Machine builders and small automation shops need a three-jaw pneumatic parallel gripper for a robot's wrist. It picks up round parts, from outside or in a bore, and centres them while loading lathes, presses and test stations. These users order from a catalogue and make their own fingers. The gripper must fit the adapter plates, fittings and switches that they already stock. A short, light gripper leaves more of the robot's capacity for the part.

The maker is a precision machining shop. It can spend €5,000 at most on tooling for this product, and one fitter assembles it by hand, without fixtures.

| Need | Target or limit |
|---|---|
| Volume | 1,500 a year |
| Works cost | €120 at most |
| Payload | 1.1 kg, gripped 30 mm beyond the front face |
| Force per jaw there, at 0.5 MPa | 82 N opening, 74 N closing |
| Stroke | 8 mm on the diameter |
| Centring repeatability | 0.05 mm |
| Rate | 60 cycles a minute |
| Air | filtered, 0.1 to 0.6 MPa, through two M5 fittings |
| Height, without fingers | 50 mm at most |
| Circle swept, jaws open, without fittings | 75 mm at most |
| Mass, without fingers | 280 g at most |
| Surroundings | dry, indoors, -10 to 60 °C |
| Adapter plate | three M4 screws on a 44 mm circle, from either side; 34 mm spigot under 2 mm high; two 3 mm dowels on the same circle |
| Fingers | 20 mm foot with an 8 mm channel, a 2 mm key and two M4 screws 11 mm apart |
| Switches | made for 6.4 mm slots; both ends of the stroke sensed |
| Routine care | on the robot, with hand tools |

## Design

## What each jaw must deliver

Three jaws closing with 74 N grip with 222 N, about 20 times the 10.8 N weight of the payload. At a finger friction of 0.1 that carries 22 N, twice the weight.

The worst load comes at 0.6 MPa, when a jaw's 82 N becomes 98 N, 30 mm beyond the front face. This force tilts the jaw in its guide, so the guide matters as much as the drive.

## One piston, three jaws

The jaws must move in step, so one piston drives all three. A cam on its rod has three sloping ramps, and each ramp pushes one jaw out and pulls it back.

| Choice | Taken | Alternative | Why it loses |
|---|---|---|---|
| Drive | wedge cam | three bell cranks on pins | six more pieces, and pin play between piston and jaw |
| Bore | 32 mm | 25 mm | opening force falls to 82 × (25/32)² = 50 N |
| | | 40 mm | radius 20 cuts into the 4.5 mm mounting holes, which start at radius 19.75 |
| Ramp, from the axis | 40° | 45° | the wedge passes on 105 N instead of 126 N, so about 68 N reaches the finger |
| | | 30° | 7.3 mm of travel instead of 5, counted in cylinder and cam pocket: about 48.5 mm high, which fits but adds mass and uses up most of the slack |
| Jaw guide | plain T-slot | bought ball guides | three guides take too much of €120 |
| Body | one piece | cylinder tube and separate head | a joint between bore and jaw slots, and screws competing for the 44 mm circle |

At 0.5 MPa the piston pushes with 804 mm² × 0.5 = 402 N and pulls with 726 × 0.5 = 363 N. Each jaw gets a third. With greased ramps at a friction of 0.12, 134 × (cos 40° - 0.12 sin 40°)/(sin 40° + 0.12 cos 40°) = 126 N leaves the wedge on opening. Slot friction and seals bring this to an estimated 82 N opening and 78 N closing at mid-stroke, still to be tested. Dry, at 0.3, the ramp alone would pass on only 88 N, so the grease is part of the design.

The 5 mm piston stroke gives 5 × tan 40° = 4.2 mm per jaw, of which backlash takes 0.1.

## A wedge that also pulls

A plain ramp can only push. Each cam arm therefore has a T-slot under its ramp, and the jaw ends in a sloping T-head. The cam's 2.6 mm lips run in 2.66 mm grooves in the jaw. Their outer faces open the jaw and their undersides close it.

At 0.6 MPa the opening force normal to the ramp is at most 161/sin 40° = 250 N. Contact is smallest at full opening, about 12 mm², which gives 21 MPa. Both pieces are C45, hardened and ground on these faces.

The cam has three arms because a round head of the same 13 mm radius would hit the cover's screws at radius 10.5. The jaws keep it from turning.

## Keeping the jaws upright

A 98 N finger force acts 37.5 mm above the middle of the slot, a tilt of 3.7 N m. A flange nearly 14 × 6 mm takes it in the body. The slots are hard anodised against wear by the steel. Jaws are ground in three size classes and matched to the gauged body for 0.03 to 0.055 mm of play, which avoids holding every slot to a few micrometres.

The sloping T-head shortens the flange's underside. At full width it bears on the slot floor from radius 13 when closed, but only from 17 when open. The cam pocket takes the floor away up to radius 13.3, and between there and 17 little but the head's 4 mm web rests on it, so the tilt bears on less area at full opening. The pressure there has to be worked out before release.

## A cylinder closed behind the spigot

The bore is cut from the rear and ends at a 4 mm wall below the cam pocket. The wall holds the rod guide and carries a boss with the rod seal, and the hollow piston nests over the boss to save height. The cam on its pocket floor ends closing; the piston on the boss ends opening.

A cap with an O-ring closes the rear. At 0.6 MPa it takes 908 mm² × 0.6 = 545 N, held by a circlip just behind the 2 mm recess for the spigot. This needs no screws.

A waisted M5 bolt joins piston and rod. At 3 N m it preloads with about 3/(0.2 × 0.005) = 3 kN, against a pull of 435 N at 0.6 MPa.

Both M5 ports lie in one sector between two jaws. The opening port enters a relief that the piston seal does not reach in service, and the closing port enters the room round the boss. At 50 mm/s the piston needs 40 cm³/s, which is 23 m/s through a 1.5 mm airway.

The other two sectors hold four switch slots. The piston carries a magnet ring, and each end position can have a switch in its own slot. There is no other wiring.

## Pieces for 1,500 a year

| Piece | Material | Process | What it asks of the shape |
|---|---|---|---|
| Body | aluminium 6061-T6 | extruded, turned, milled, hard anodised | switch slots run full length |
| Jaw (3) | steel C45 | milled, hardened, ground, blackened | room for the wheel in the wedge grooves |
| Cam | steel C45 | turned, milled, head hardened, ground, blackened | wheel room behind the lips, relief under the head |
| Piston | aluminium 6061-T6 | turned, hard anodised | land and rod seat cut in one set-up |
| Piston bolt | stainless steel 303, cold-drawn | turned, threaded, broached | chip room under the socket |
| Cap | aluminium 6061-T6 | turned, hard anodised | all features round |
| Centre plate | stainless steel 304 | laser-cut, countersunk | flat |

The cost aim decides the body's process. An extrusion die saves milling 6,000 undercut slots a year; a quote must still show that it fits the €5,000 for tooling. A press tool for the plate would not earn its price.

Bought parts are three M2 screws, the circlip, the magnet ring, a piston seal, a rod seal and two O-rings. The rubber is nitrile, for -10 to 60 °C.

## Hooking it together by hand

1. Fit the rod seal. Grease the three jaws, slide them in from outside and leave them well out.
2. Hold the cam 9.5 mm above its seat. Push each jaw in until its shoulder meets the cam's lips, then press the cam down; it draws the jaws in.
3. Fit seal and magnet to the piston, push it in from the rear and tighten the bolt. A second key in the cam's socket takes the torque, so the jaws do not.
4. Fit the cap, circlip and centre plate.

No fixture is needed. For greasing, the empty gripper's supply is shut off and both lines are vented by hand, as the check valve traps air. The fingers and then the centre plate come off with the gripper still on the robot.

## Check against the brief

| Target | Verdict |
|---|---|
| Opening force, 82 N | to be tested over the whole stroke; estimated 82 N at mid-stroke, no margin |
| Closing force, 74 N | to be tested; estimated 78 N at mid-stroke |
| Payload, 1.1 kg | to be tested with fingers; grip is 20 times the weight at the rated force |
| Stroke, 8 mm | met, 8.2 mm after backlash |
| Repeatability, 0.05 mm | to be tested; the load takes up play to the same side each time |
| 60 cycles a minute | to be tested; two strokes at 50 mm/s take 0.2 s |
| Air, 0.1 to 0.6 MPa | to be tested, above all for smooth motion at 0.1 through the check valve |
| Height, 50 mm | met, 44 mm |
| Swept circle, 75 mm | met, 66 mm over the corners of the open jaws |
| Mass, 280 g | met, about 240 g from the volumes, without the check valve |
| Temperature | to be tested with seals and grease |
| Adapter, fingers, fittings, switches | met in the given sizes; sensing at both ends to be tested |
| Care on the robot | met for greasing, once the fingers are off; new seals need the gripper off the robot |
| 1,500 a year, €5,000 tooling | to be confirmed; the extrusion die is the main tool |
| €120 | not costed; pieces, bought parts and assembly time must be added up before release; extrusion, plain slides, circlip and laser-cut plate serve it |

Three of the open points need a closer look. The grip is lost with the air, and a falling part can hurt someone. The manual therefore demands a double pilot-operated check valve in the user's air lines, close to the ports, with a hand vent on each line between valve and gripper for safe greasing. The valve belongs to the user's air supply, so the model ends at the ports; users have yet to be asked whether they will fit one. Before release, the gripper must be tested with one to hold 1.1 kg with the supply cut, from outside and in a bore. The jaw slots are open to dust. Greasing is planned every million cycles, which at the full rate is only 278 hours; a wear test with dust must settle whether that is often enough, or the slots need wipers. If the opening force tests short, a 35° ramp, with 6 mm of piston travel instead of 5, would raise it for about 2 mm more height.

design.py (build123d, millimetres) builds the pieces and their assembly, and ends with product, the parts list, where each made piece names the folder of its shop programs. Its other words: bodies: what moves as one, the first standing still; joints: a tree, each at 0 in the pose drawn; flexible: thin and springy; stops: copies that meet at the end of a range; couples: gears, screws, belts and cables; order: each copy with the way it comes from, and how far; show: about six seconds of the product at work; stands: false if it is held, hung or bolted down; mounted: what a wall, door or bench holds; part_of: the larger machine; yearly: how many are made in a year; spec: the ratings, loads, sizes and flows of such a product; aside: pushed off its place meanwhile; drives: what moves each axis; tools: tool points with their payload.

FILE: design.py
"""Three-jaw pneumatic centring gripper: 32 mm bore, wedge-cam drive, 8 mm stroke on the diameter."""

import math

from build123d import *


# Threads: major diameter, pitch, tap drill
M2, M4, M5 = (2, 0.4, 1.6), (4, 0.7, 3.3), (5, 0.8, 4.2)
DRILL_POINT = 140
BREAK, MOUTH = 0.3, 0.2  # broken edges; countersink at a thread's mouth
LEAD_W, LEAD_H = 0.4, 0.8  # lead-in wherever a seal enters; it opens wider than the seal
ANODISE_UM = 25  # on body, piston and cap; half of it grows outward
COAT = ANODISE_UM / 1000  # what the coat takes from a slot or bore, and adds to a land

# Play after anodising
SLIDE_PLAY = 0.035  # least play of a jaw's flange, which is ground within 0.005
JAW_CLASSES = 3  # flange sizes, one to each third of the slots' tolerance; the smallest is drawn, and runs in every body
ROD_PLAY, PISTON_PLAY = 0.015, 0.06  # rod guide and piston land keep the cam centred and upright

# Body, outside
BODY_D, BODY_H = 52, 41
RIM_H, RIM_ANGLE = 2, 30
RIM_W = RIM_H / math.tan(math.radians(RIM_ANGLE))
JAW_COUNT, FIRST_JAW = 3, -90
JAW_PITCH = 360 / JAW_COUNT
JAW_ANGLES = [FIRST_JAW + k * JAW_PITCH for k in range(JAW_COUNT)]
BOLT_ANGLES = [a + JAW_PITCH / 2 for a in JAW_ANGLES]
BOLT_R, BOLT_HOLE_D = 22, 4.5  # M4 cap screws on PCD 44
SCALLOP_W, SCALLOP_DEPTH = 8, 9
SWITCH_W, SWITCH_MOUTH, SWITCH_CORNER = 6.4, 5.4, 2
SWITCH_FLOOR_R, SWITCH_SPREAD = 20.4, 20.5
SWITCH_LIP_R, SWITCH_LIP_CORNER = 24.8, 0.4  # undercut that keeps the switch in
SWITCH_ANGLES = [a + side * SWITCH_SPREAD for a in BOLT_ANGLES[1:] for side in (-1, 1)]
SLOT_Z, SLOT_W, SLOT_H, SLOT_NECK = 30.5, 14, 6, 8.3  # 14 H9 x 6 H9 with the coat on
BARE_SLOT_W, BARE_SLOT_H = SLOT_W + COAT, SLOT_H + COAT
SLOT_END_R, SLOT_CORNER = 1, 6  # inner end of the T-slot
SLOT_LEAD = 0.5  # lead-in on the flanks and lips at its mouth
FLANK_LEAD_R, LIP_LEAD_R = (math.sqrt(BODY_D**2 - width**2) / 2 - SLOT_LEAD for width in (SLOT_W, SLOT_NECK))
NECK_ROOT = 0.5  # radius at the root of a jaw's neck, and the chamfer on the slot that clears it

# Air ports, M5 x 0.8 for push-in fittings: angle, height
PORT_SPREAD = 18
CLOSE_PORT = (BOLT_ANGLES[0] - PORT_SPREAD, 23)
OPEN_PORT = (BOLT_ANGLES[0] + PORT_SPREAD, 8.8)
PORT_FACE_D, PORT_FACE_R = 10, 25
PORT_THREAD, PORT_DRILL, AIRWAY_D = 5, 6.3, 1.5

# Mounting face
MOUNT_THREAD, MOUNT_DRILL = 8, 10  # 3 x M4 on PCD 44
PIN_D, PIN_DEPTH, PIN_SLOT_L = 3, 3, 4  # hole and slot for ISO 2338 3 mm dowels
PIN_ANGLE = BOLT_ANGLES[0] + 20
RECESS_D, RECESS_DEPTH = 34, 2  # 34 H9 centring recess
RING_GROOVE_D, RING_GROOVE_W = 35.7, 1.6  # for a DIN 472 34 x 1.5 ring
GROOVE_LEAD_W, GROOVE_LEAD_H = 0.45, 1.2  # leads the cap's O-ring out of that groove
RING_T, RING_BACK, RING_TIP, RING_LUG, RING_EYE = 1.5, 3.3, 1.9, 5.4, 2.5
RING_GAP, RING_LUG_D = 24, 5.3  # half the angle between the eyes

# Cylinder. The cam on its pocket's floor ends the closing stroke, the piston on the boss the opening stroke.
BORE_D, ROD_D, STROKE = 32, 10, 5
CAP_T, CAP_PLAY, CAP_POCKET_D, CAP_POCKET_DEPTH = 4, 0.1, 11, 1.6
CAP_GLAND_Z, CAP_BREAK = 1.35, 0.2  # the O-ring seals beyond the lead-in; the inner edge bears on the step
CAP_FLOAT = 0.2  # end play of cap and ring, so that the ring always seats
CAP_Z = RECESS_DEPTH + RING_T
STEP_Z = CAP_Z + CAP_T + CAP_FLOAT
RELIEF_D, RELIEF_Z, BORE_LEAD_H = 33, 9.8, 1.3  # the piston seal passes the opening airway here unsqueezed
STEP_BREAK = 0.15  # on the edge of the cap's step, which that seal passes too
FLUTE_D, FLUTE_R = 6, 13.9  # sets that airway's edge back from the relief
BOSS_D, BOSS_Z = 19, 21
MOAT_D, CEILING_Z = 31.8, 25  # ring-shaped room round the boss
THROAT_D, THROAT_H = 11, 1  # lets the air reach the rod seal's lips
ROD_GROOVE_D, ROD_GROOVE_W = 13.6, 2.7  # for a 10 x 13.6 x 2.3 U-cup
ROD_GROOVE_Z = BOSS_Z + THROAT_H
FLOOR_Z, POCKET_PLAY = 29, 0.3  # cam pocket

# Seals and magnet. The seals are drawn unsqueezed, with plain lips
CORD, GLAND_DEPTH, GLAND_W = 1.5, 1.2, 1.85  # O-ring cord and its groove
CAP_ORING_D, BOLT_ORING_D = 31, 6.5
SEAL_W, SEAL_BASE, SEAL_BEAD, SEAL_SQUEEZE = 3, 1.2, 0.9, 0.25
CUP_H, CUP_LIP, CUP_HOLLOW = 2.3, 0.55, 1.3
MAGNET_D, MAGNET_BORE, MAGNET_H, MAGNET_SPLIT = 30.8, 23.5, 3, 0.5  # split, to open over the piston's skirt

# Piston, from its rear face
PISTON_D, PISTON_H = BORE_D - 2 * COAT - PISTON_PLAY, 11.5
CROWN_D, CROWN_H = 24, 0.5
SEAL_GROOVE_D, SEAL_GROOVE_Z, SEAL_GROOVE_W = 24, 2.7, 3.25  # for a 32 x 24 x 3 piston seal
MAGNET_GROOVE_Z, MAGNET_GROOVE_W = 7.5, 3.15
HOLLOW_D, HOLLOW_Z, ROD_SEAT_Z = 20, 8, 5.7
HEAD_BORE_D, HEAD_SEAT_Z, SHANK_HOLE_D = 9, 3.7, 5.5
PISTON_Z = BOSS_Z - STROKE - HOLLOW_Z

# Piston bolt, from the face under its head
HEAD_D, HEAD_H, HEAD_GLAND_Z = HEAD_BORE_D - 0.1, 5, 0.9
SHANK_L, SHANK_TIP = 13, 0.6
WAIST_D, WAIST_L = 4, 7  # stretches, so that the preload outlasts the settling of the seats
SOCKET_AF, SOCKET_DEPTH, PILOT_D, PILOT_DEPTH = 4, 2.5, 4.1, 3.1  # for a 4 mm hexagon key
BOLT_NM = 3  # gives 3 kN, of which 1.8 kN stay; the piston pulls with 0.43 kN at most

# Cam, from the underside of its head
CAM_H, ARM_W, ARM_R, ARM_ROOT = 5, 12, 13, 3.5
ROD_L = FLOOR_Z - PISTON_Z - ROD_SEAT_Z
GROUND_ROD_D = ROD_D - COAT - ROD_PLAY
ROD_RELIEF_D, ROD_RELIEF_W = 9.4, 0.9
ROD_COUNTERBORE, ROD_THREAD, ROD_DRILL = 5, 12.5, 14.2  # the bolt's waist lies free in the counterbore
RAMP_ANGLE, RAMP_R = 40, 10  # from the axis; radius at the top of the head
LIP_T, LIP_GAP, TEE_W, TEE_H = 2.6, 4.3, 8.5, 2.6  # T-slot under each ramp, with room for the wheel that grinds its lips
FLARE_X, FLARE_ANGLE = 3.5, 20  # from this far down the ramp the lips part, to take in a jaw's web
HOLD_AF, HOLD_CORNER_D, HOLD_CORNER_R = SOCKET_AF + 0.05, 1.5, 1.6  # milled socket for a second key, its corners relieved
WEDGE_PLAY = 0.06  # of a lip in its groove in the jaw
WEDGE_RATIO = math.tan(math.radians(RAMP_ANGLE))
JAW_STROKE = STROKE * WEDGE_RATIO  # 4.2, of which the wedge's backlash takes 0.1

# Jaw, from its underside and the inner end of its finger seat
JAW_R, JAW_L, JAW_W, JAW_H = 8, 20, 8, 13.5  # the finger seat is 8 h9
FLANGE_W, FLANGE_H = SLOT_W - SLIDE_PLAY, SLOT_H - SLIDE_PLAY
KEY_W, KEY_DEPTH = 2, 2  # 2 H9 cross groove for the finger's key
FINGER_PITCH = 11
FINGER_THREAD, FINGER_DRILL = 8, 9.5  # 2 x M4
NOSE_L, NOSE_H, WEB_W, HOOK_T = 5.3, 8.6, 4, 2.3  # nose with its T-head
HOOK_GROOVE = LIP_T + WEDGE_PLAY  # between shoulder and hooks, ground on both flanks
HOOK_END, HOOK_LEAD, WEB_STEP = 7, 0.8, 0.3  # the hooks end short of the web, in lead-in chamfers
HOOK_IN_LIFT, HOOK_IN_OUT = 9.5, 6.6  # where cam and jaws meet at assembly, from closed

# Centre plate and its ISO 7046 M2 screws
PLATE_D, PLATE_PLAY, NOTCH_PLAY, NOTCH_CORNER = 27, 0.2, 0.5, 0.3
PLATE_T = 1.5
PLATE_Z = BODY_H - PLATE_T
SCREW_R, SCREW_HEAD_D, SINK_D = 10.5, 3.8, 4.4
SCREW_L, SCREW_HOLE_D, SCREW_THREAD, SCREW_DRILL = 6, 2.4, 5.3, 6.3
CROSS_L, CROSS_W, CROSS_DEPTH = 2, 0.5, 1.1  # cross recess

# Ratings
WORKING_BAR, HIGHEST_BAR = 5, 6
PUSH_AREA = math.pi / 4 * BORE_D**2
PULL_AREA = PUSH_AREA - math.pi / 4 * ROD_D**2
GRIP_HEIGHT, PAYLOAD = 30, 1.1
OPENING_N = 82  # a jaw, at working pressure and grip height, with wedge and slots greased; closing gives 74

# Lubricants. Wedge and slots are greased again every million cycles, with the centre plate off; the air needs no oil.
SLIDE_GREASE = "lithium EP grease with MoS2, NLGI 2, friction 0.12 at most"
SEAL_GREASE = "lithium grease for pneumatic cylinders and NBR seals, NLGI 2"

UPWARD = (Align.CENTER, Align.CENTER, Align.MIN)
DOWNWARD = (Align.CENTER, Align.CENTER, Align.MAX)


def polar(radius, angle, z=None):
    x, y = radius * math.cos(math.radians(angle)), radius * math.sin(math.radians(angle))
    return (x, y) if z is None else (x, y, z)


def point_length(d):
    """Length of a drill's point."""
    return d / 2 / math.tan(math.radians(DRILL_POINT / 2))


def half_section(*points):
    """A section to revolve about z, from (radius, z) corners."""
    with BuildSketch(Plane.XZ) as section:
        with BuildLine():
            Polyline(*points, close=True)
        make_face()
    return section.sketch


def tapped_hole(thread, thread_depth, drill_depth):
    """The room of a blind, countersunk, tapped hole that goes down from z = 0."""
    major, core = thread[0] / 2, thread[2] / 2
    with BuildPart() as hole:
        revolve(half_section((0, 0), (major + MOUTH, 0), (major, -MOUTH), (major, -thread_depth), (core, -thread_depth),
                             (core, -drill_depth), (0, -drill_depth - point_length(2 * core))), Axis.Z)
    return hole.part


def three_arms(first_angle=0, grown=0):
    """The cam's outline, or that of its pocket if grown."""
    with BuildSketch() as outline:
        with PolarLocations((ARM_R - ARM_W / 2) / 2, JAW_COUNT, first_angle):
            SlotCenterToCenter(ARM_R - ARM_W / 2, ARM_W + 2 * grown)
        corners = outline.vertices().sort_by_distance((0, 0, 0))[:JAW_COUNT]
        fillet(corners, ARM_ROOT - grown)
    return outline.sketch


def flare(width, angle):
    """The lead-in of a slot along x: from x = 0 on, each flank turns outward by angle."""
    spread = width / 2 + width * math.tan(math.radians(angle))
    with BuildSketch() as mouth:
        Polygon((0, width / 2), (0, -width / 2), (width, -spread), (width, spread), align=None)
    return mouth.sketch


def ramp_plane(radius, z, angle=0):
    """The plane of a ramp through (radius, z); its normal points outward and up, its x down the slope."""
    slope = math.radians(RAMP_ANGLE)
    return Plane(polar(radius, angle, z), x_dir=polar(math.sin(slope), angle, -math.cos(slope)), z_dir=polar(math.cos(slope), angle, math.sin(slope)))


def shoulder_plane():
    """The sloping face from which a jaw's T-head stands out, in the jaw's coordinates."""
    return ramp_plane(RAMP_R - JAW_R, FLOOR_Z + CAM_H - SLOT_Z).offset(WEDGE_PLAY / 2)


def port_plane(port):
    """The spot face of an air port; its normal points out of the body."""
    angle, z = port
    return Plane(polar(PORT_FACE_R, angle, z), x_dir=(0, 0, 1), z_dir=polar(1, angle, 0))


def body_profile():
    """The extruded section, with its four switch grooves."""
    with BuildSketch() as groove:
        with Locations((SWITCH_FLOOR_R, 0)):
            Rectangle(SWITCH_LIP_R - SWITCH_FLOOR_R, SWITCH_W, align=(Align.MIN, Align.CENTER))
            Rectangle(BODY_D / 2, SWITCH_MOUTH, align=(Align.MIN, Align.CENTER))
        fillet(groove.vertices().group_by(Axis.X)[0], SWITCH_CORNER)
        fillet([v for v in groove.vertices() if abs(v.X - SWITCH_LIP_R) < 0.01 and abs(v.Y) > SWITCH_MOUTH / 2 + 0.01], SWITCH_LIP_CORNER)
    with BuildSketch() as profile:
        Circle(BODY_D / 2)
        with Locations(*[Rot(0, 0, a) for a in SWITCH_ANGLES]):
            add(groove.sketch, mode=Mode.SUBTRACT)
    return profile.sketch


def make_body():
    outer, recess, relief, bore, rod = BODY_D / 2, RECESS_D / 2, RELIEF_D / 2, BORE_D / 2, ROD_D / 2
    ring_top, seal_top = RECESS_DEPTH + RING_GROOVE_W, ROD_GROOVE_Z + ROD_GROOVE_W
    seat, roof = PLATE_D / 2 + PLATE_PLAY, SLOT_Z + BARE_SLOT_H
    with BuildPart() as body:
        extrude(body_profile(), BODY_H)
        # Rim chamfer and rear edge
        revolve(half_section((0, 0), (outer - BREAK, 0), (outer + 1, BREAK + 1), (outer + RIM_W, BODY_H - 2 * RIM_H),
                             (outer - RIM_W, BODY_H), (0, BODY_H)), Axis.Z, mode=Mode.INTERSECT)
        # Centring recess, ring groove, cap seat, relief, bore, seal groove and rod guide
        revolve(half_section((0, 0), (recess + LEAD_W, 0), (recess, LEAD_H), (recess, RECESS_DEPTH), (RING_GROOVE_D / 2, RECESS_DEPTH),
                             (RING_GROOVE_D / 2, ring_top), (recess + GROOVE_LEAD_W, ring_top), (recess, ring_top + GROOVE_LEAD_H), (recess, STEP_Z),
                             (relief + STEP_BREAK, STEP_Z), (relief, STEP_Z + STEP_BREAK), (relief, RELIEF_Z), (bore, RELIEF_Z + BORE_LEAD_H),
                             (bore, BOSS_Z), (THROAT_D / 2 + BREAK, BOSS_Z), (THROAT_D / 2, BOSS_Z + BREAK), (THROAT_D / 2, ROD_GROOVE_Z),
                             (ROD_GROOVE_D / 2, ROD_GROOVE_Z), (ROD_GROOVE_D / 2, seal_top), (rod, seal_top), (rod, FLOOR_Z - BREAK),
                             (rod + BREAK, FLOOR_Z), (0, FLOOR_Z)), Axis.Z, mode=Mode.SUBTRACT)
        # Flute into which the opening airway runs
        with Locations(polar(FLUTE_R, OPEN_PORT[0], 0)):
            Cylinder(FLUTE_D / 2, RELIEF_Z, align=UPWARD, mode=Mode.SUBTRACT)
        # Room for the piston's skirt round the boss
        with BuildSketch(Plane.XY.offset(BOSS_Z)):
            Circle(MOAT_D / 2)
            Circle(BOSS_D / 2, mode=Mode.SUBTRACT)
        extrude(amount=CEILING_Z - BOSS_Z, mode=Mode.SUBTRACT)
        # Plate recess and cam pocket
        revolve(half_section((0, PLATE_Z), (seat, PLATE_Z), (seat, BODY_H - BREAK), (seat + BREAK, BODY_H), (0, BODY_H)), Axis.Z, mode=Mode.SUBTRACT)
        with BuildSketch(Plane.XY.offset(FLOOR_Z)):
            add(three_arms(FIRST_JAW, POCKET_PLAY))
        extrude(amount=BODY_H - FLOOR_Z, mode=Mode.SUBTRACT)
        recess_floor = body.faces().filter_by(Plane.XY).filter_by_position(Axis.Z, PLATE_Z - 0.01, PLATE_Z + 0.01)[0]
        chamfer(recess_floor.inner_wires()[0].edges(), BREAK)
        # T-slots, with lead-ins at their mouths
        with BuildSketch(Plane.XY.offset(SLOT_Z)):
            with PolarLocations(SLOT_END_R, JAW_COUNT, FIRST_JAW):
                RectangleRounded(BODY_D, BARE_SLOT_W, SLOT_CORNER, align=(Align.MIN, Align.CENTER))
            with PolarLocations(FLANK_LEAD_R, JAW_COUNT, FIRST_JAW):
                add(flare(BARE_SLOT_W, 45))
        extrude(amount=BARE_SLOT_H, mode=Mode.SUBTRACT)
        for angle in JAW_ANGLES:
            with BuildSketch(Plane((0, 0, roof), x_dir=polar(1, angle + 90, 0), z_dir=polar(1, angle, 0))):
                Rectangle(SLOT_NECK, BODY_H, align=(Align.CENTER, Align.MIN))
                Trapezoid(SLOT_NECK + 2 * NECK_ROOT, NECK_ROOT, 45, align=(Align.CENTER, Align.MIN))
            extrude(amount=BODY_D, mode=Mode.SUBTRACT)
            with BuildSketch(Plane(polar(LIP_LEAD_R, angle, roof), x_dir=polar(1, angle, 0), z_dir=polar(1, angle - 90, 0))):
                Polygon((0, 0), (2 * SLOT_LEAD, 0), (2 * SLOT_LEAD, 2 * SLOT_LEAD), align=None)
            extrude(amount=SLOT_W / 2, both=True, mode=Mode.SUBTRACT)
        # Mounting holes in their scallops
        with BuildSketch(Plane.XY.offset(BODY_H)):
            with PolarLocations(BOLT_R - SCALLOP_W / 2, JAW_COUNT, BOLT_ANGLES[0]):
                SlotOverall(3 * SCALLOP_W, SCALLOP_W, align=(Align.MIN, Align.CENTER))
        extrude(amount=-SCALLOP_DEPTH, mode=Mode.SUBTRACT)
        with PolarLocations(BOLT_R, JAW_COUNT, BOLT_ANGLES[0]):
            Cylinder(BOLT_HOLE_D / 2, BODY_H, align=UPWARD, mode=Mode.SUBTRACT)
            Cone(BOLT_HOLE_D / 2 + BREAK, BOLT_HOLE_D / 2, BREAK, align=UPWARD, mode=Mode.SUBTRACT)
        # Threads for the plate screws
        with Locations(*[polar(SCREW_R, a, PLATE_Z) for a in BOLT_ANGLES]):
            add(tapped_hole(M2, SCREW_THREAD, SCREW_DRILL), mode=Mode.SUBTRACT)
        # Rear threads, dowel hole and dowel slot
        with Locations(*[Location(polar(BOLT_R, a, 0), (180, 0, 0)) for a in JAW_ANGLES]):
            add(tapped_hole(M4, MOUNT_THREAD, MOUNT_DRILL), mode=Mode.SUBTRACT)
        with BuildSketch():
            with Locations(polar(BOLT_R, PIN_ANGLE)):
                Circle(PIN_D / 2)
            with Locations(polar(BOLT_R, PIN_ANGLE + 180)):
                SlotOverall(PIN_SLOT_L, PIN_D, rotation=PIN_ANGLE)
        extrude(amount=PIN_DEPTH, mode=Mode.SUBTRACT)
        with Locations(polar(BOLT_R, PIN_ANGLE, 0)):
            Cone(PIN_D / 2 + BREAK, PIN_D / 2, BREAK, align=UPWARD, mode=Mode.SUBTRACT)
        # Air ports
        with Locations(port_plane(CLOSE_PORT), port_plane(OPEN_PORT)):
            Cylinder(PORT_FACE_D / 2, PORT_FACE_D, align=UPWARD, mode=Mode.SUBTRACT)
            add(tapped_hole(M5, PORT_THREAD, PORT_DRILL), mode=Mode.SUBTRACT)
            Cylinder(AIRWAY_D / 2, PORT_FACE_R - bore + 1, align=DOWNWARD, mode=Mode.SUBTRACT)
    return body.part


def make_jaw():
    shoulder, span = shoulder_plane(), 2 * JAW_L
    with BuildPart() as jaw:
        # Flange, and the neck with its finger seat
        with Locations(((JAW_L - NOSE_L) / 2, 0)):
            Box(JAW_L + NOSE_L, FLANGE_W, FLANGE_H, align=UPWARD)
            chamfer(jaw.edges().group_by(Axis.Z)[0] + jaw.edges().filter_by(Axis.X).group_by(Axis.Z)[-1], BREAK)
        with Locations(((JAW_L - NOSE_L) / 2, 0, FLANGE_H)):
            Box(JAW_L + NOSE_L, JAW_W, NOSE_H - FLANGE_H, align=UPWARD)
        fillet([e for e in jaw.edges().filter_by(Axis.X).filter_by_position(Axis.Z, FLANGE_H, FLANGE_H) if abs(e.center().Y) < JAW_W / 2 + BREAK], NECK_ROOT)
        with Locations((JAW_L / 2, 0, NOSE_H)):
            Box(JAW_L, JAW_W, JAW_H - NOSE_H, align=UPWARD)
        chamfer(jaw.edges().group_by(Axis.Z)[-1], BREAK)
        # Key groove and finger threads
        with Locations((JAW_L / 2, 0, JAW_H)):
            Box(KEY_W, FLANGE_W, KEY_DEPTH, align=DOWNWARD, mode=Mode.SUBTRACT)
            with GridLocations(FINGER_PITCH, 0, 2, 1):
                add(tapped_hole(M4, FINGER_THREAD, FINGER_DRILL), mode=Mode.SUBTRACT)
        # Sloping T-head: the cam's lips push on the shoulder and pull on the hooks
        with BuildSketch(Plane(shoulder.origin, x_dir=(0, 1, 0), z_dir=-shoulder.x_dir)):
            Rectangle(span, span, align=(Align.CENTER, Align.MIN))
            Rectangle(WEB_W, HOOK_GROOVE, align=(Align.CENTER, Align.MIN), mode=Mode.SUBTRACT)
            with Locations((0, HOOK_GROOVE)):
                Rectangle(JAW_W, HOOK_T, align=(Align.CENTER, Align.MIN), mode=Mode.SUBTRACT)
            # Lead-in for the flange
            with Locations((-FLANGE_W / 2, 0), (FLANGE_W / 2, 0)):
                RegularPolygon(BREAK, 4)
        extrude(amount=span, both=True, mode=Mode.SUBTRACT)
        # Chamfered ends of the hooks; the web stands out beyond them as a pilot
        with BuildSketch(shoulder.offset(WEB_STEP - HOOK_GROOVE)):
            with Locations((HOOK_LEAD - HOOK_END, 0)):
                Rectangle(span, span, align=(Align.MAX, Align.CENTER))
                Trapezoid(JAW_W, HOOK_LEAD, 45, rotation=90, align=(Align.CENTER, Align.MIN), mode=Mode.SUBTRACT)
        extrude(amount=-span, mode=Mode.SUBTRACT)
    return jaw.part


def make_cam():
    rod, counterbore, span = GROUND_ROD_D / 2, SHANK_HOLE_D / 2, 2 * ARM_R
    ramps = [ramp_plane(RAMP_R, CAM_H, k * JAW_PITCH) for k in range(JAW_COUNT)]
    with BuildPart() as cam:
        extrude(three_arms(), CAM_H)
        # A ramp on each arm, with its T-slot
        with Locations(*ramps):
            Box(span, span, ARM_R, align=UPWARD, mode=Mode.SUBTRACT)
            Box(span, LIP_GAP, LIP_T, align=DOWNWARD, mode=Mode.SUBTRACT)
            with Locations((0, 0, -LIP_T)):
                Box(span, TEE_W, TEE_H, align=DOWNWARD, mode=Mode.SUBTRACT)
        # Lead-in between the lips
        with BuildSketch(*ramps):
            with Locations((FLARE_X, 0)):
                add(flare(LIP_GAP, FLARE_ANGLE))
        extrude(amount=-LIP_T, mode=Mode.SUBTRACT)
        # Socket for the key that holds the cam while the piston bolt is tightened
        with BuildSketch(Plane.XY.offset(CAM_H)):
            RegularPolygon(HOLD_AF / 2, 6, major_radius=False)
            fillet(vertices(), HOLD_CORNER_D / 2)
            with PolarLocations(HOLD_CORNER_R, 6):
                Circle(HOLD_CORNER_D / 2)
        extrude(amount=-SOCKET_DEPTH, mode=Mode.SUBTRACT)
        with Locations((0, 0, CAM_H)):
            Cone(0, HOLD_AF / 2 + BREAK, HOLD_AF / 2 + BREAK, align=DOWNWARD, mode=Mode.SUBTRACT)
        # Rod, with a grinding relief, and the counterbore and thread for the piston bolt
        revolve(half_section((0, 0), (ROD_RELIEF_D / 2, 0), (ROD_RELIEF_D / 2, -ROD_RELIEF_W), (rod, -ROD_RELIEF_W), (rod, LEAD_H - ROD_L),
                             (rod - LEAD_W, -ROD_L), (0, -ROD_L)), Axis.Z)
        with Locations(Location((0, 0, -ROD_L), (180, 0, 0))):
            add(tapped_hole(M5, ROD_THREAD, ROD_DRILL), mode=Mode.SUBTRACT)
        revolve(half_section((0, -ROD_L), (counterbore + MOUTH, -ROD_L), (counterbore, MOUTH - ROD_L), (counterbore, ROD_COUNTERBORE - ROD_L),
                             (0, ROD_COUNTERBORE + point_length(SHANK_HOLE_D) - ROD_L)), Axis.Z, mode=Mode.SUBTRACT)
    return cam.part


def make_piston():
    land, skirt, head, rod = PISTON_D / 2, MAGNET_D / 2, HEAD_BORE_D / 2, ROD_D / 2
    seal_top, magnet_top = SEAL_GROOVE_Z + SEAL_GROOVE_W, MAGNET_GROOVE_Z + MAGNET_GROOVE_W
    with BuildPart() as piston:
        revolve(half_section((head + LEAD_W, 0), (CROWN_D / 2, 0), (CROWN_D / 2 + CROWN_H, CROWN_H), (land - BREAK, CROWN_H), (land, CROWN_H + BREAK),
                             (land, SEAL_GROOVE_Z), (SEAL_GROOVE_D / 2, SEAL_GROOVE_Z), (SEAL_GROOVE_D / 2, seal_top), (land, seal_top),
                             (land, MAGNET_GROOVE_Z - BREAK), (land - BREAK, MAGNET_GROOVE_Z), (MAGNET_BORE / 2, MAGNET_GROOVE_Z),
                             (MAGNET_BORE / 2, magnet_top), (skirt, magnet_top), (skirt, PISTON_H - BREAK), (skirt - BREAK, PISTON_H),
                             (HOLLOW_D / 2 + BREAK, PISTON_H), (HOLLOW_D / 2, PISTON_H - BREAK), (HOLLOW_D / 2, HOLLOW_Z),
                             (rod + BREAK, HOLLOW_Z), (rod, HOLLOW_Z - BREAK), (rod, ROD_SEAT_Z), (SHANK_HOLE_D / 2, ROD_SEAT_Z),
                             (SHANK_HOLE_D / 2, HEAD_SEAT_Z), (head, HEAD_SEAT_Z), (head, LEAD_H)), Axis.Z)
    return piston.part


def make_piston_bolt():
    head, shank, gland = HEAD_D / 2, M5[0] / 2, HEAD_BORE_D / 2 - GLAND_DEPTH
    with BuildPart() as bolt:
        revolve(half_section((0, -SHANK_L), (shank - SHANK_TIP, -SHANK_L), (shank, SHANK_TIP - SHANK_L), (shank, -WAIST_L),
                             (WAIST_D / 2, -WAIST_L), (WAIST_D / 2, 0), (head - BREAK, 0), (head, BREAK),
                             (head, HEAD_GLAND_Z), (gland, HEAD_GLAND_Z), (gland, HEAD_GLAND_Z + GLAND_W), (head, HEAD_GLAND_Z + GLAND_W),
                             (head, HEAD_H - BREAK), (head - BREAK, HEAD_H), (0, HEAD_H)), Axis.Z)
        # Countersunk hexagon socket, with chip room under it
        with BuildSketch(Plane.XY.offset(HEAD_H)):
            RegularPolygon(SOCKET_AF / 2, 6, major_radius=False)
        extrude(amount=-SOCKET_DEPTH, mode=Mode.SUBTRACT)
        revolve(half_section((0, HEAD_H), (PILOT_D / 2 + BREAK, HEAD_H), (PILOT_D / 2, HEAD_H - BREAK), (PILOT_D / 2, HEAD_H - PILOT_DEPTH),
                             (0, HEAD_H - PILOT_DEPTH - point_length(PILOT_D))), Axis.Z, mode=Mode.SUBTRACT)
    return bolt.part


def make_cap():
    rim, gland, gland_top = (RECESS_D - CAP_PLAY) / 2, RECESS_D / 2 - GLAND_DEPTH, CAP_GLAND_Z + GLAND_W
    with BuildPart() as cap:
        revolve(half_section((0, 0), (rim - BREAK, 0), (rim, BREAK), (rim, CAP_GLAND_Z), (gland, CAP_GLAND_Z), (gland, gland_top),
                             (rim, gland_top), (rim, CAP_T - CAP_BREAK), (rim - CAP_BREAK, CAP_T), (0, CAP_T)), Axis.Z)
        # Room for the head of the piston bolt
        with Locations((0, 0, CAP_T)):
            Hole(CAP_POCKET_D / 2, CAP_POCKET_DEPTH)
    return cap.part


def plate_outline():
    """A disc with a notch for each finger seat."""
    with BuildSketch() as outline:
        Circle(PLATE_D / 2)
        with PolarLocations(JAW_R - NOTCH_PLAY, JAW_COUNT, FIRST_JAW):
            RectangleRounded(PLATE_D, JAW_W + 2 * NOTCH_PLAY, NOTCH_CORNER, align=(Align.MIN, Align.CENTER), mode=Mode.SUBTRACT)
    return outline.sketch


def make_centre_plate():
    with BuildPart() as plate:
        extrude(plate_outline(), PLATE_T)
        with Locations(*[polar(SCREW_R, a, PLATE_T) for a in BOLT_ANGLES]):
            CounterSinkHole(SCREW_HOLE_D / 2, SINK_D / 2, counter_sink_angle=90)
    return plate.part


def make_plate_screw():
    head, shank = SCREW_HEAD_D / 2, M2[0] / 2
    with BuildPart() as screw:
        revolve(half_section((0, 0), (head, 0), (head, head - SINK_D / 2), (shank, shank - SINK_D / 2), (shank, M2[1] / 2 - SCREW_L),
                             (shank - M2[1] / 2, -SCREW_L), (0, -SCREW_L)), Axis.Z)
        # Cross recess
        for wing in (Plane.XZ, Plane.YZ):
            with BuildSketch(wing):
                Polygon((-CROSS_L / 2, 0), (-CROSS_W / 2, -CROSS_DEPTH), (CROSS_W / 2, -CROSS_DEPTH), (CROSS_L / 2, 0), align=None)
            extrude(amount=CROSS_W / 2, both=True, mode=Mode.SUBTRACT)
    return screw.part


def make_snap_ring():
    outer, lug_r = RING_GROOVE_D / 2, RING_GROOVE_D / 2 - RING_LUG / 2
    lugs = [polar(lug_r, side * RING_GAP) for side in (-1, 1)]
    with BuildPart() as ring:
        with BuildSketch():
            Circle(outer)
            with Locations(((RING_BACK - RING_TIP) / 2, 0)):
                Circle(outer - (RING_BACK + RING_TIP) / 2, mode=Mode.SUBTRACT)
            Polygon((0, 0), polar(2 * outer, -RING_GAP), polar(2 * outer, RING_GAP), align=None, mode=Mode.SUBTRACT)
            with Locations(*lugs):
                Circle(RING_LUG_D / 2)
                Circle(RING_EYE / 2, mode=Mode.SUBTRACT)
        extrude(amount=RING_T)
    return ring.part


def make_o_ring(bore):
    with BuildPart() as ring:
        Torus((bore + CORD) / 2, CORD / 2)
    return ring.part


def make_piston_seal():
    inner, bead = SEAL_GROOVE_D / 2 - SEAL_SQUEEZE, BORE_D / 2 + SEAL_SQUEEZE - SEAL_BEAD
    with BuildPart() as seal:
        with BuildSketch(Plane.XZ):
            with BuildLine():
                Polyline((bead, SEAL_BEAD), (inner + SEAL_BASE, SEAL_W / 2), (inner, SEAL_W / 2), (inner, -SEAL_W / 2),
                         (inner + SEAL_BASE, -SEAL_W / 2), (bead, -SEAL_BEAD))
                ThreePointArc((bead, -SEAL_BEAD), (bead + SEAL_BEAD, 0), (bead, SEAL_BEAD))
            make_face()
        revolve(axis=Axis.Z)
    return seal.part


def make_rod_seal():
    inner, outer = ROD_D / 2, ROD_GROOVE_D / 2
    lip_in, lip_out = inner - SEAL_SQUEEZE, outer + SEAL_SQUEEZE
    with BuildPart() as seal:
        revolve(half_section((inner, 0), (lip_in, BREAK - CUP_H), (lip_in + CUP_LIP, -CUP_H), ((inner + outer) / 2, CUP_HOLLOW - CUP_H),
                             (lip_out - CUP_LIP, -CUP_H), (lip_out, BREAK - CUP_H), (outer, 0)), Axis.Z)
    return seal.part


def make_magnet():
    with BuildPart() as magnet:
        Cylinder(MAGNET_D / 2, MAGNET_H, align=UPWARD)
        Hole(MAGNET_BORE / 2)
        Box(MAGNET_D, MAGNET_SPLIT, MAGNET_H, align=(Align.MIN, Align.CENTER, Align.MIN), mode=Mode.SUBTRACT)
    return magnet.part


if __name__ == "__main__":
    jaw, plate_screw = make_jaw(), make_plate_screw()
    bolt_z = PISTON_Z + HEAD_SEAT_Z
    assembly = Compound(children=[
        Location((0, 0, 0)) * make_body(),  # Body-1
        *[Location(polar(JAW_R, a, SLOT_Z), (0, 0, a)) * jaw for a in JAW_ANGLES],  # Jaw
        Location((0, 0, FLOOR_Z), (0, 0, FIRST_JAW)) * make_cam(),  # Cam-1
        Location((0, 0, PISTON_Z)) * make_piston(),  # Piston-1
        Location((0, 0, bolt_z), (180, 0, 0)) * make_piston_bolt(),  # Piston bolt-1
        Location((0, 0, bolt_z - HEAD_GLAND_Z - GLAND_W / 2)) * make_o_ring(BOLT_ORING_D),  # Bolt O-ring-1
        Location((0, 0, PISTON_Z + SEAL_GROOVE_Z + SEAL_GROOVE_W / 2)) * make_piston_seal(),  # Piston seal-1
        Location((0, 0, PISTON_Z + MAGNET_GROOVE_Z + (MAGNET_GROOVE_W - MAGNET_H) / 2)) * make_magnet(),  # Magnet-1
        Location((0, 0, ROD_GROOVE_Z + ROD_GROOVE_W)) * make_rod_seal(),  # Rod seal-1
        Location((0, 0, CAP_Z)) * make_cap(),  # Cap-1
        Location((0, 0, CAP_Z + CAP_GLAND_Z + GLAND_W / 2)) * make_o_ring(CAP_ORING_D),  # Cap O-ring-1
        Location((0, 0, RECESS_DEPTH)) * make_snap_ring(),  # Snap ring-1
        Location((0, 0, PLATE_Z)) * make_centre_plate(),  # Centre plate-1
        *[Location(polar(SCREW_R, a, BODY_H), (0, 0, a)) * plate_screw for a in BOLT_ANGLES],  # Plate screw
    ])

JAWS = [(f"jaw {k + 1}", f"Jaw-{k + 1}", angle) for k, angle in enumerate(JAW_ANGLES)]
FROM_REAR, FROM_FRONT = [0, 0, -1], [0, 0, 1]

product = {
    "name": "Three-jaw pneumatic centring gripper, 32 mm bore",
    "yearly": 1500,
    "pieces": {
        # The aluminium pieces are hard anodised, undyed; the finish names only their colour
        "Body": {"folder": "body", "material": "aluminium 6061-T6", "finish": "aluminium"},
        "Jaw": {"folder": "jaw", "material": "steel C45", "finish": "blackened steel"},
        "Cam": {"folder": "cam", "material": "steel C45", "finish": "blackened steel",
                "threads": [{"male": False, "d": M5[0], "pitch": M5[1], "from": [0, 0, ROD_COUNTERBORE - ROD_L], "to": [0, 0, ROD_THREAD - ROD_L]}]},
        "Piston": {"folder": "piston", "material": "aluminium 6061-T6", "finish": "aluminium"},
        "Piston bolt": {"folder": "piston_bolt", "material": "stainless steel 303", "finish": "stainless steel",
                        "threads": [{"male": True, "d": M5[0], "pitch": M5[1], "from": [0, 0, -WAIST_L], "to": [0, 0, -SHANK_L]}]},
        "Cap": {"folder": "cap", "material": "aluminium 6061-T6", "finish": "aluminium"},
        "Centre plate": {"folder": "centre_plate", "material": "stainless steel 304", "finish": "stainless steel"},
        "Plate screw": {"bought": "countersunk cross-recess screw ISO 7046 M2x6 A2", "material": "stainless steel 304", "finish": "stainless steel",
                        "threads": [{"male": True, "d": M2[0], "pitch": M2[1], "from": [0, 0, (M2[0] - SINK_D) / 2], "to": [0, 0, -SCREW_L]}]},
        "Snap ring": {"bought": "internal circlip DIN 472 34 x 1.5, nickel plated", "material": "spring steel", "finish": "nickel", "flexible": True},
        "Piston seal": {"bought": f"double-acting pneumatic piston seal {BORE_D} x {SEAL_GROOVE_D} x {SEAL_W} NBR", "material": "rubber NBR", "finish": "black rubber"},
        "Rod seal": {"bought": f"pneumatic U-cup rod seal {ROD_D} x {ROD_GROOVE_D} x {CUP_H} NBR", "material": "rubber NBR", "finish": "black rubber"},
        "Cap O-ring": {"bought": f"ORING {CAP_ORING_D}x{CORD}", "material": "rubber NBR"},
        "Bolt O-ring": {"bought": f"ORING {BOLT_ORING_D}x{CORD}", "material": "rubber NBR"},
        # The magnet's rubber is filled with ferrite, 3.6 g/cm3
        "Magnet": {"bought": f"split rubber magnet ring {MAGNET_D} x {MAGNET_BORE} x {MAGNET_H}", "material": "rubber NBR", "finish": "dark brown rubber", "grams": 3.4},
    },
    "bodies": {
        "body": ["Body-1"],
        "piston": ["Cam-1", "Piston-1", "Piston bolt-1", "Bolt O-ring-1", "Piston seal-1", "Magnet-1"],
        **{name: [copy] for name, copy, _ in JAWS},
    },
    "joints": [
        {"name": "piston", "type": "slide", "on": "body", "moves": "piston", "at": [0, 0, CEILING_Z], "axis": [0, 0, 1], "range": [0, STROKE]},
        *[{"name": name, "type": "slide", "on": "body", "moves": name, "at": polar(JAW_R + JAW_L / 2, angle, SLOT_Z + SLOT_H / 2),
           "axis": polar(1, angle, 0), "range": [0, JAW_STROKE]} for name, _, angle in JAWS],
    ],
    # Each couple is a 40 degree wedge, a T-head in its slot; the ratio leaves out its backlash
    "couples": [{"follows": name, "drive": "piston", "ratio": WEDGE_RATIO, "between": [copy, "Cam-1"]} for name, copy, _ in JAWS],
    "stops": [
        {"joint": "piston", "at": 0, "between": ["Cam-1", "Body-1"]},
        {"joint": "piston", "at": STROKE, "between": ["Piston-1", "Body-1"]},
    ],
    # Supply: air at 1 to 6 bar from a 5/2 valve outside. The lower port opens the jaws, the upper one closes them; there is no electric part.
    # Rated and peak are the closing pull at 5 and 6 bar; the opening push is a tenth more
    "drives": [{"joint": "piston", "by": ["Body-1", "Piston-1"], "rated": round(PULL_AREA * WORKING_BAR / 10), "peak": round(PULL_AREA * HIGHEST_BAR / 10),
                "speed": 50, "brake": False}],
    "tools": [{"on": "Jaw-1", "at": [0, 0, BODY_H + GRIP_HEIGHT], "payload_kg": PAYLOAD}],
    "order": [
        {"put": ["Body-1"]},
        # Seal grease goes on each seal and its groove, on the bore and on the rod
        {"put": ["Rod seal-1"], "from": FROM_REAR, "travel": 30, "grease": SEAL_GREASE},
        # Slide grease goes on the T-slots, flanges, shoulders and hooks, and on both faces of the cam's lips.
        # The coated slots and rod guide are gauged. The body gets a set of three jaws of its class, which run with 0.03 to 0.055 of play,
        # and a cam whose rod leaves ROD_PLAY within 0.005.
        *[{"put": [copy], "from": polar(1, angle, 0), "travel": 30, "grease": SLIDE_GREASE} for _, copy, angle in JAWS],
        # One hand holds the cam HOOK_IN_LIFT high, within 0.5. The other pushes each jaw in: its web enters between the flared lips, its hooks
        # pass under them, and its shoulder stops on their ends, HOOK_IN_OUT from closed. The cam is pressed home and draws the three jaws in.
        {"put": ["Cam-1"], "path": [[0, 0, HOOK_IN_LIFT], [0, 0, 22]], "grease": SLIDE_GREASE,
         "aside": {copy: polar(HOOK_IN_OUT, angle, 0) for _, copy, angle in JAWS}},
        {"group": "piston set", "steps": [{"put": ["Piston-1"]}, {"put": ["Piston seal-1"], "from": FROM_REAR, "travel": 10},
                                          {"put": ["Magnet-1"], "from": FROM_FRONT, "travel": 10}]},
        {"put": ["@piston set"], "from": FROM_REAR, "travel": 25, "grease": SEAL_GREASE},
        {"group": "bolt set", "steps": [{"put": ["Piston bolt-1"]}, {"put": ["Bolt O-ring-1"], "from": FROM_FRONT, "travel": 15}]},
        # The bolt is tightened against a second key in the cam's socket, so that the hooks take no torque.
        # It and the plate screws are set in medium threadlocker, on threads free of grease
        {"put": ["@bolt set"], "from": FROM_REAR, "travel": 25, "grease": SEAL_GREASE, "newton_metres": BOLT_NM},
        {"group": "cap set", "steps": [{"put": ["Cap-1"]}, {"put": ["Cap O-ring-1"], "from": FROM_FRONT, "travel": 6}]},
        {"put": ["@cap set"], "from": FROM_REAR, "travel": 12, "grease": SEAL_GREASE},
        {"put": ["Snap ring-1"], "from": FROM_REAR, "travel": 8},
        {"put": ["Centre plate-1"], "from": FROM_FRONT, "travel": 10},
        {"put": [f"Plate screw-{k + 1}" for k in range(JAW_COUNT)], "from": FROM_FRONT, "travel": 12},
    ],
    "show": [
        {"move": {"piston": STROKE}, "seconds": 1},
        {"move": {"piston": STROKE / 2}, "seconds": 1},
        {"move": {"piston": STROKE}, "seconds": 1},
        {"move": {"piston": 0}, "seconds": 1},
        {"move": {"piston": STROKE}, "seconds": 1},
        {"move": {"piston": 0}, "seconds": 1},
    ],
    "stands": False,
    "mounted": ["Body-1"],
    "part_of": "robot arm",
    "spec": {
        "size": [None, None, SLOT_Z + JAW_H],
        "grams": 237,
        "mates": [["Body-1", "PCD 44"], ["Body-1", "M4"], ["Body-1", "M5"], ["Jaw-1", "M4"]],
        # The three jaws push at once, so each has a third of the piston's thrust
        "work": [{"drive": "piston", "by": "fluid", "out": name, "travel": 4, "newtons": OPENING_N, "rated": round(PUSH_AREA * WORKING_BAR / 10 / JAW_COUNT)}
                 for name, _, _ in JAWS],
        "loads": [{"in": "Body-1", "bar": HIGHEST_BAR},
                  *[{"on": copy, "newtons": OPENING_N * HIGHEST_BAR / WORKING_BAR, "way": polar(-1, angle, 0),
                     "at": polar(JAW_R + JAW_L / 2, angle, BODY_H + GRIP_HEIGHT)} for _, copy, angle in JAWS]],
        "flows": [
            {"of": "air", "bar": HIGHEST_BAR, "in": polar(PORT_FACE_R - 1, *OPEN_PORT), "out": [0, 0, CAP_Z + CAP_T - CAP_POCKET_DEPTH / 2], "bore": 1},
            {"of": "air", "bar": HIGHEST_BAR, "in": polar(PORT_FACE_R - 1, *CLOSE_PORT), "out": [(BOSS_D + MOAT_D) / 4, 0, CLOSE_PORT[1]], "bore": 1},
        ],
    },
}
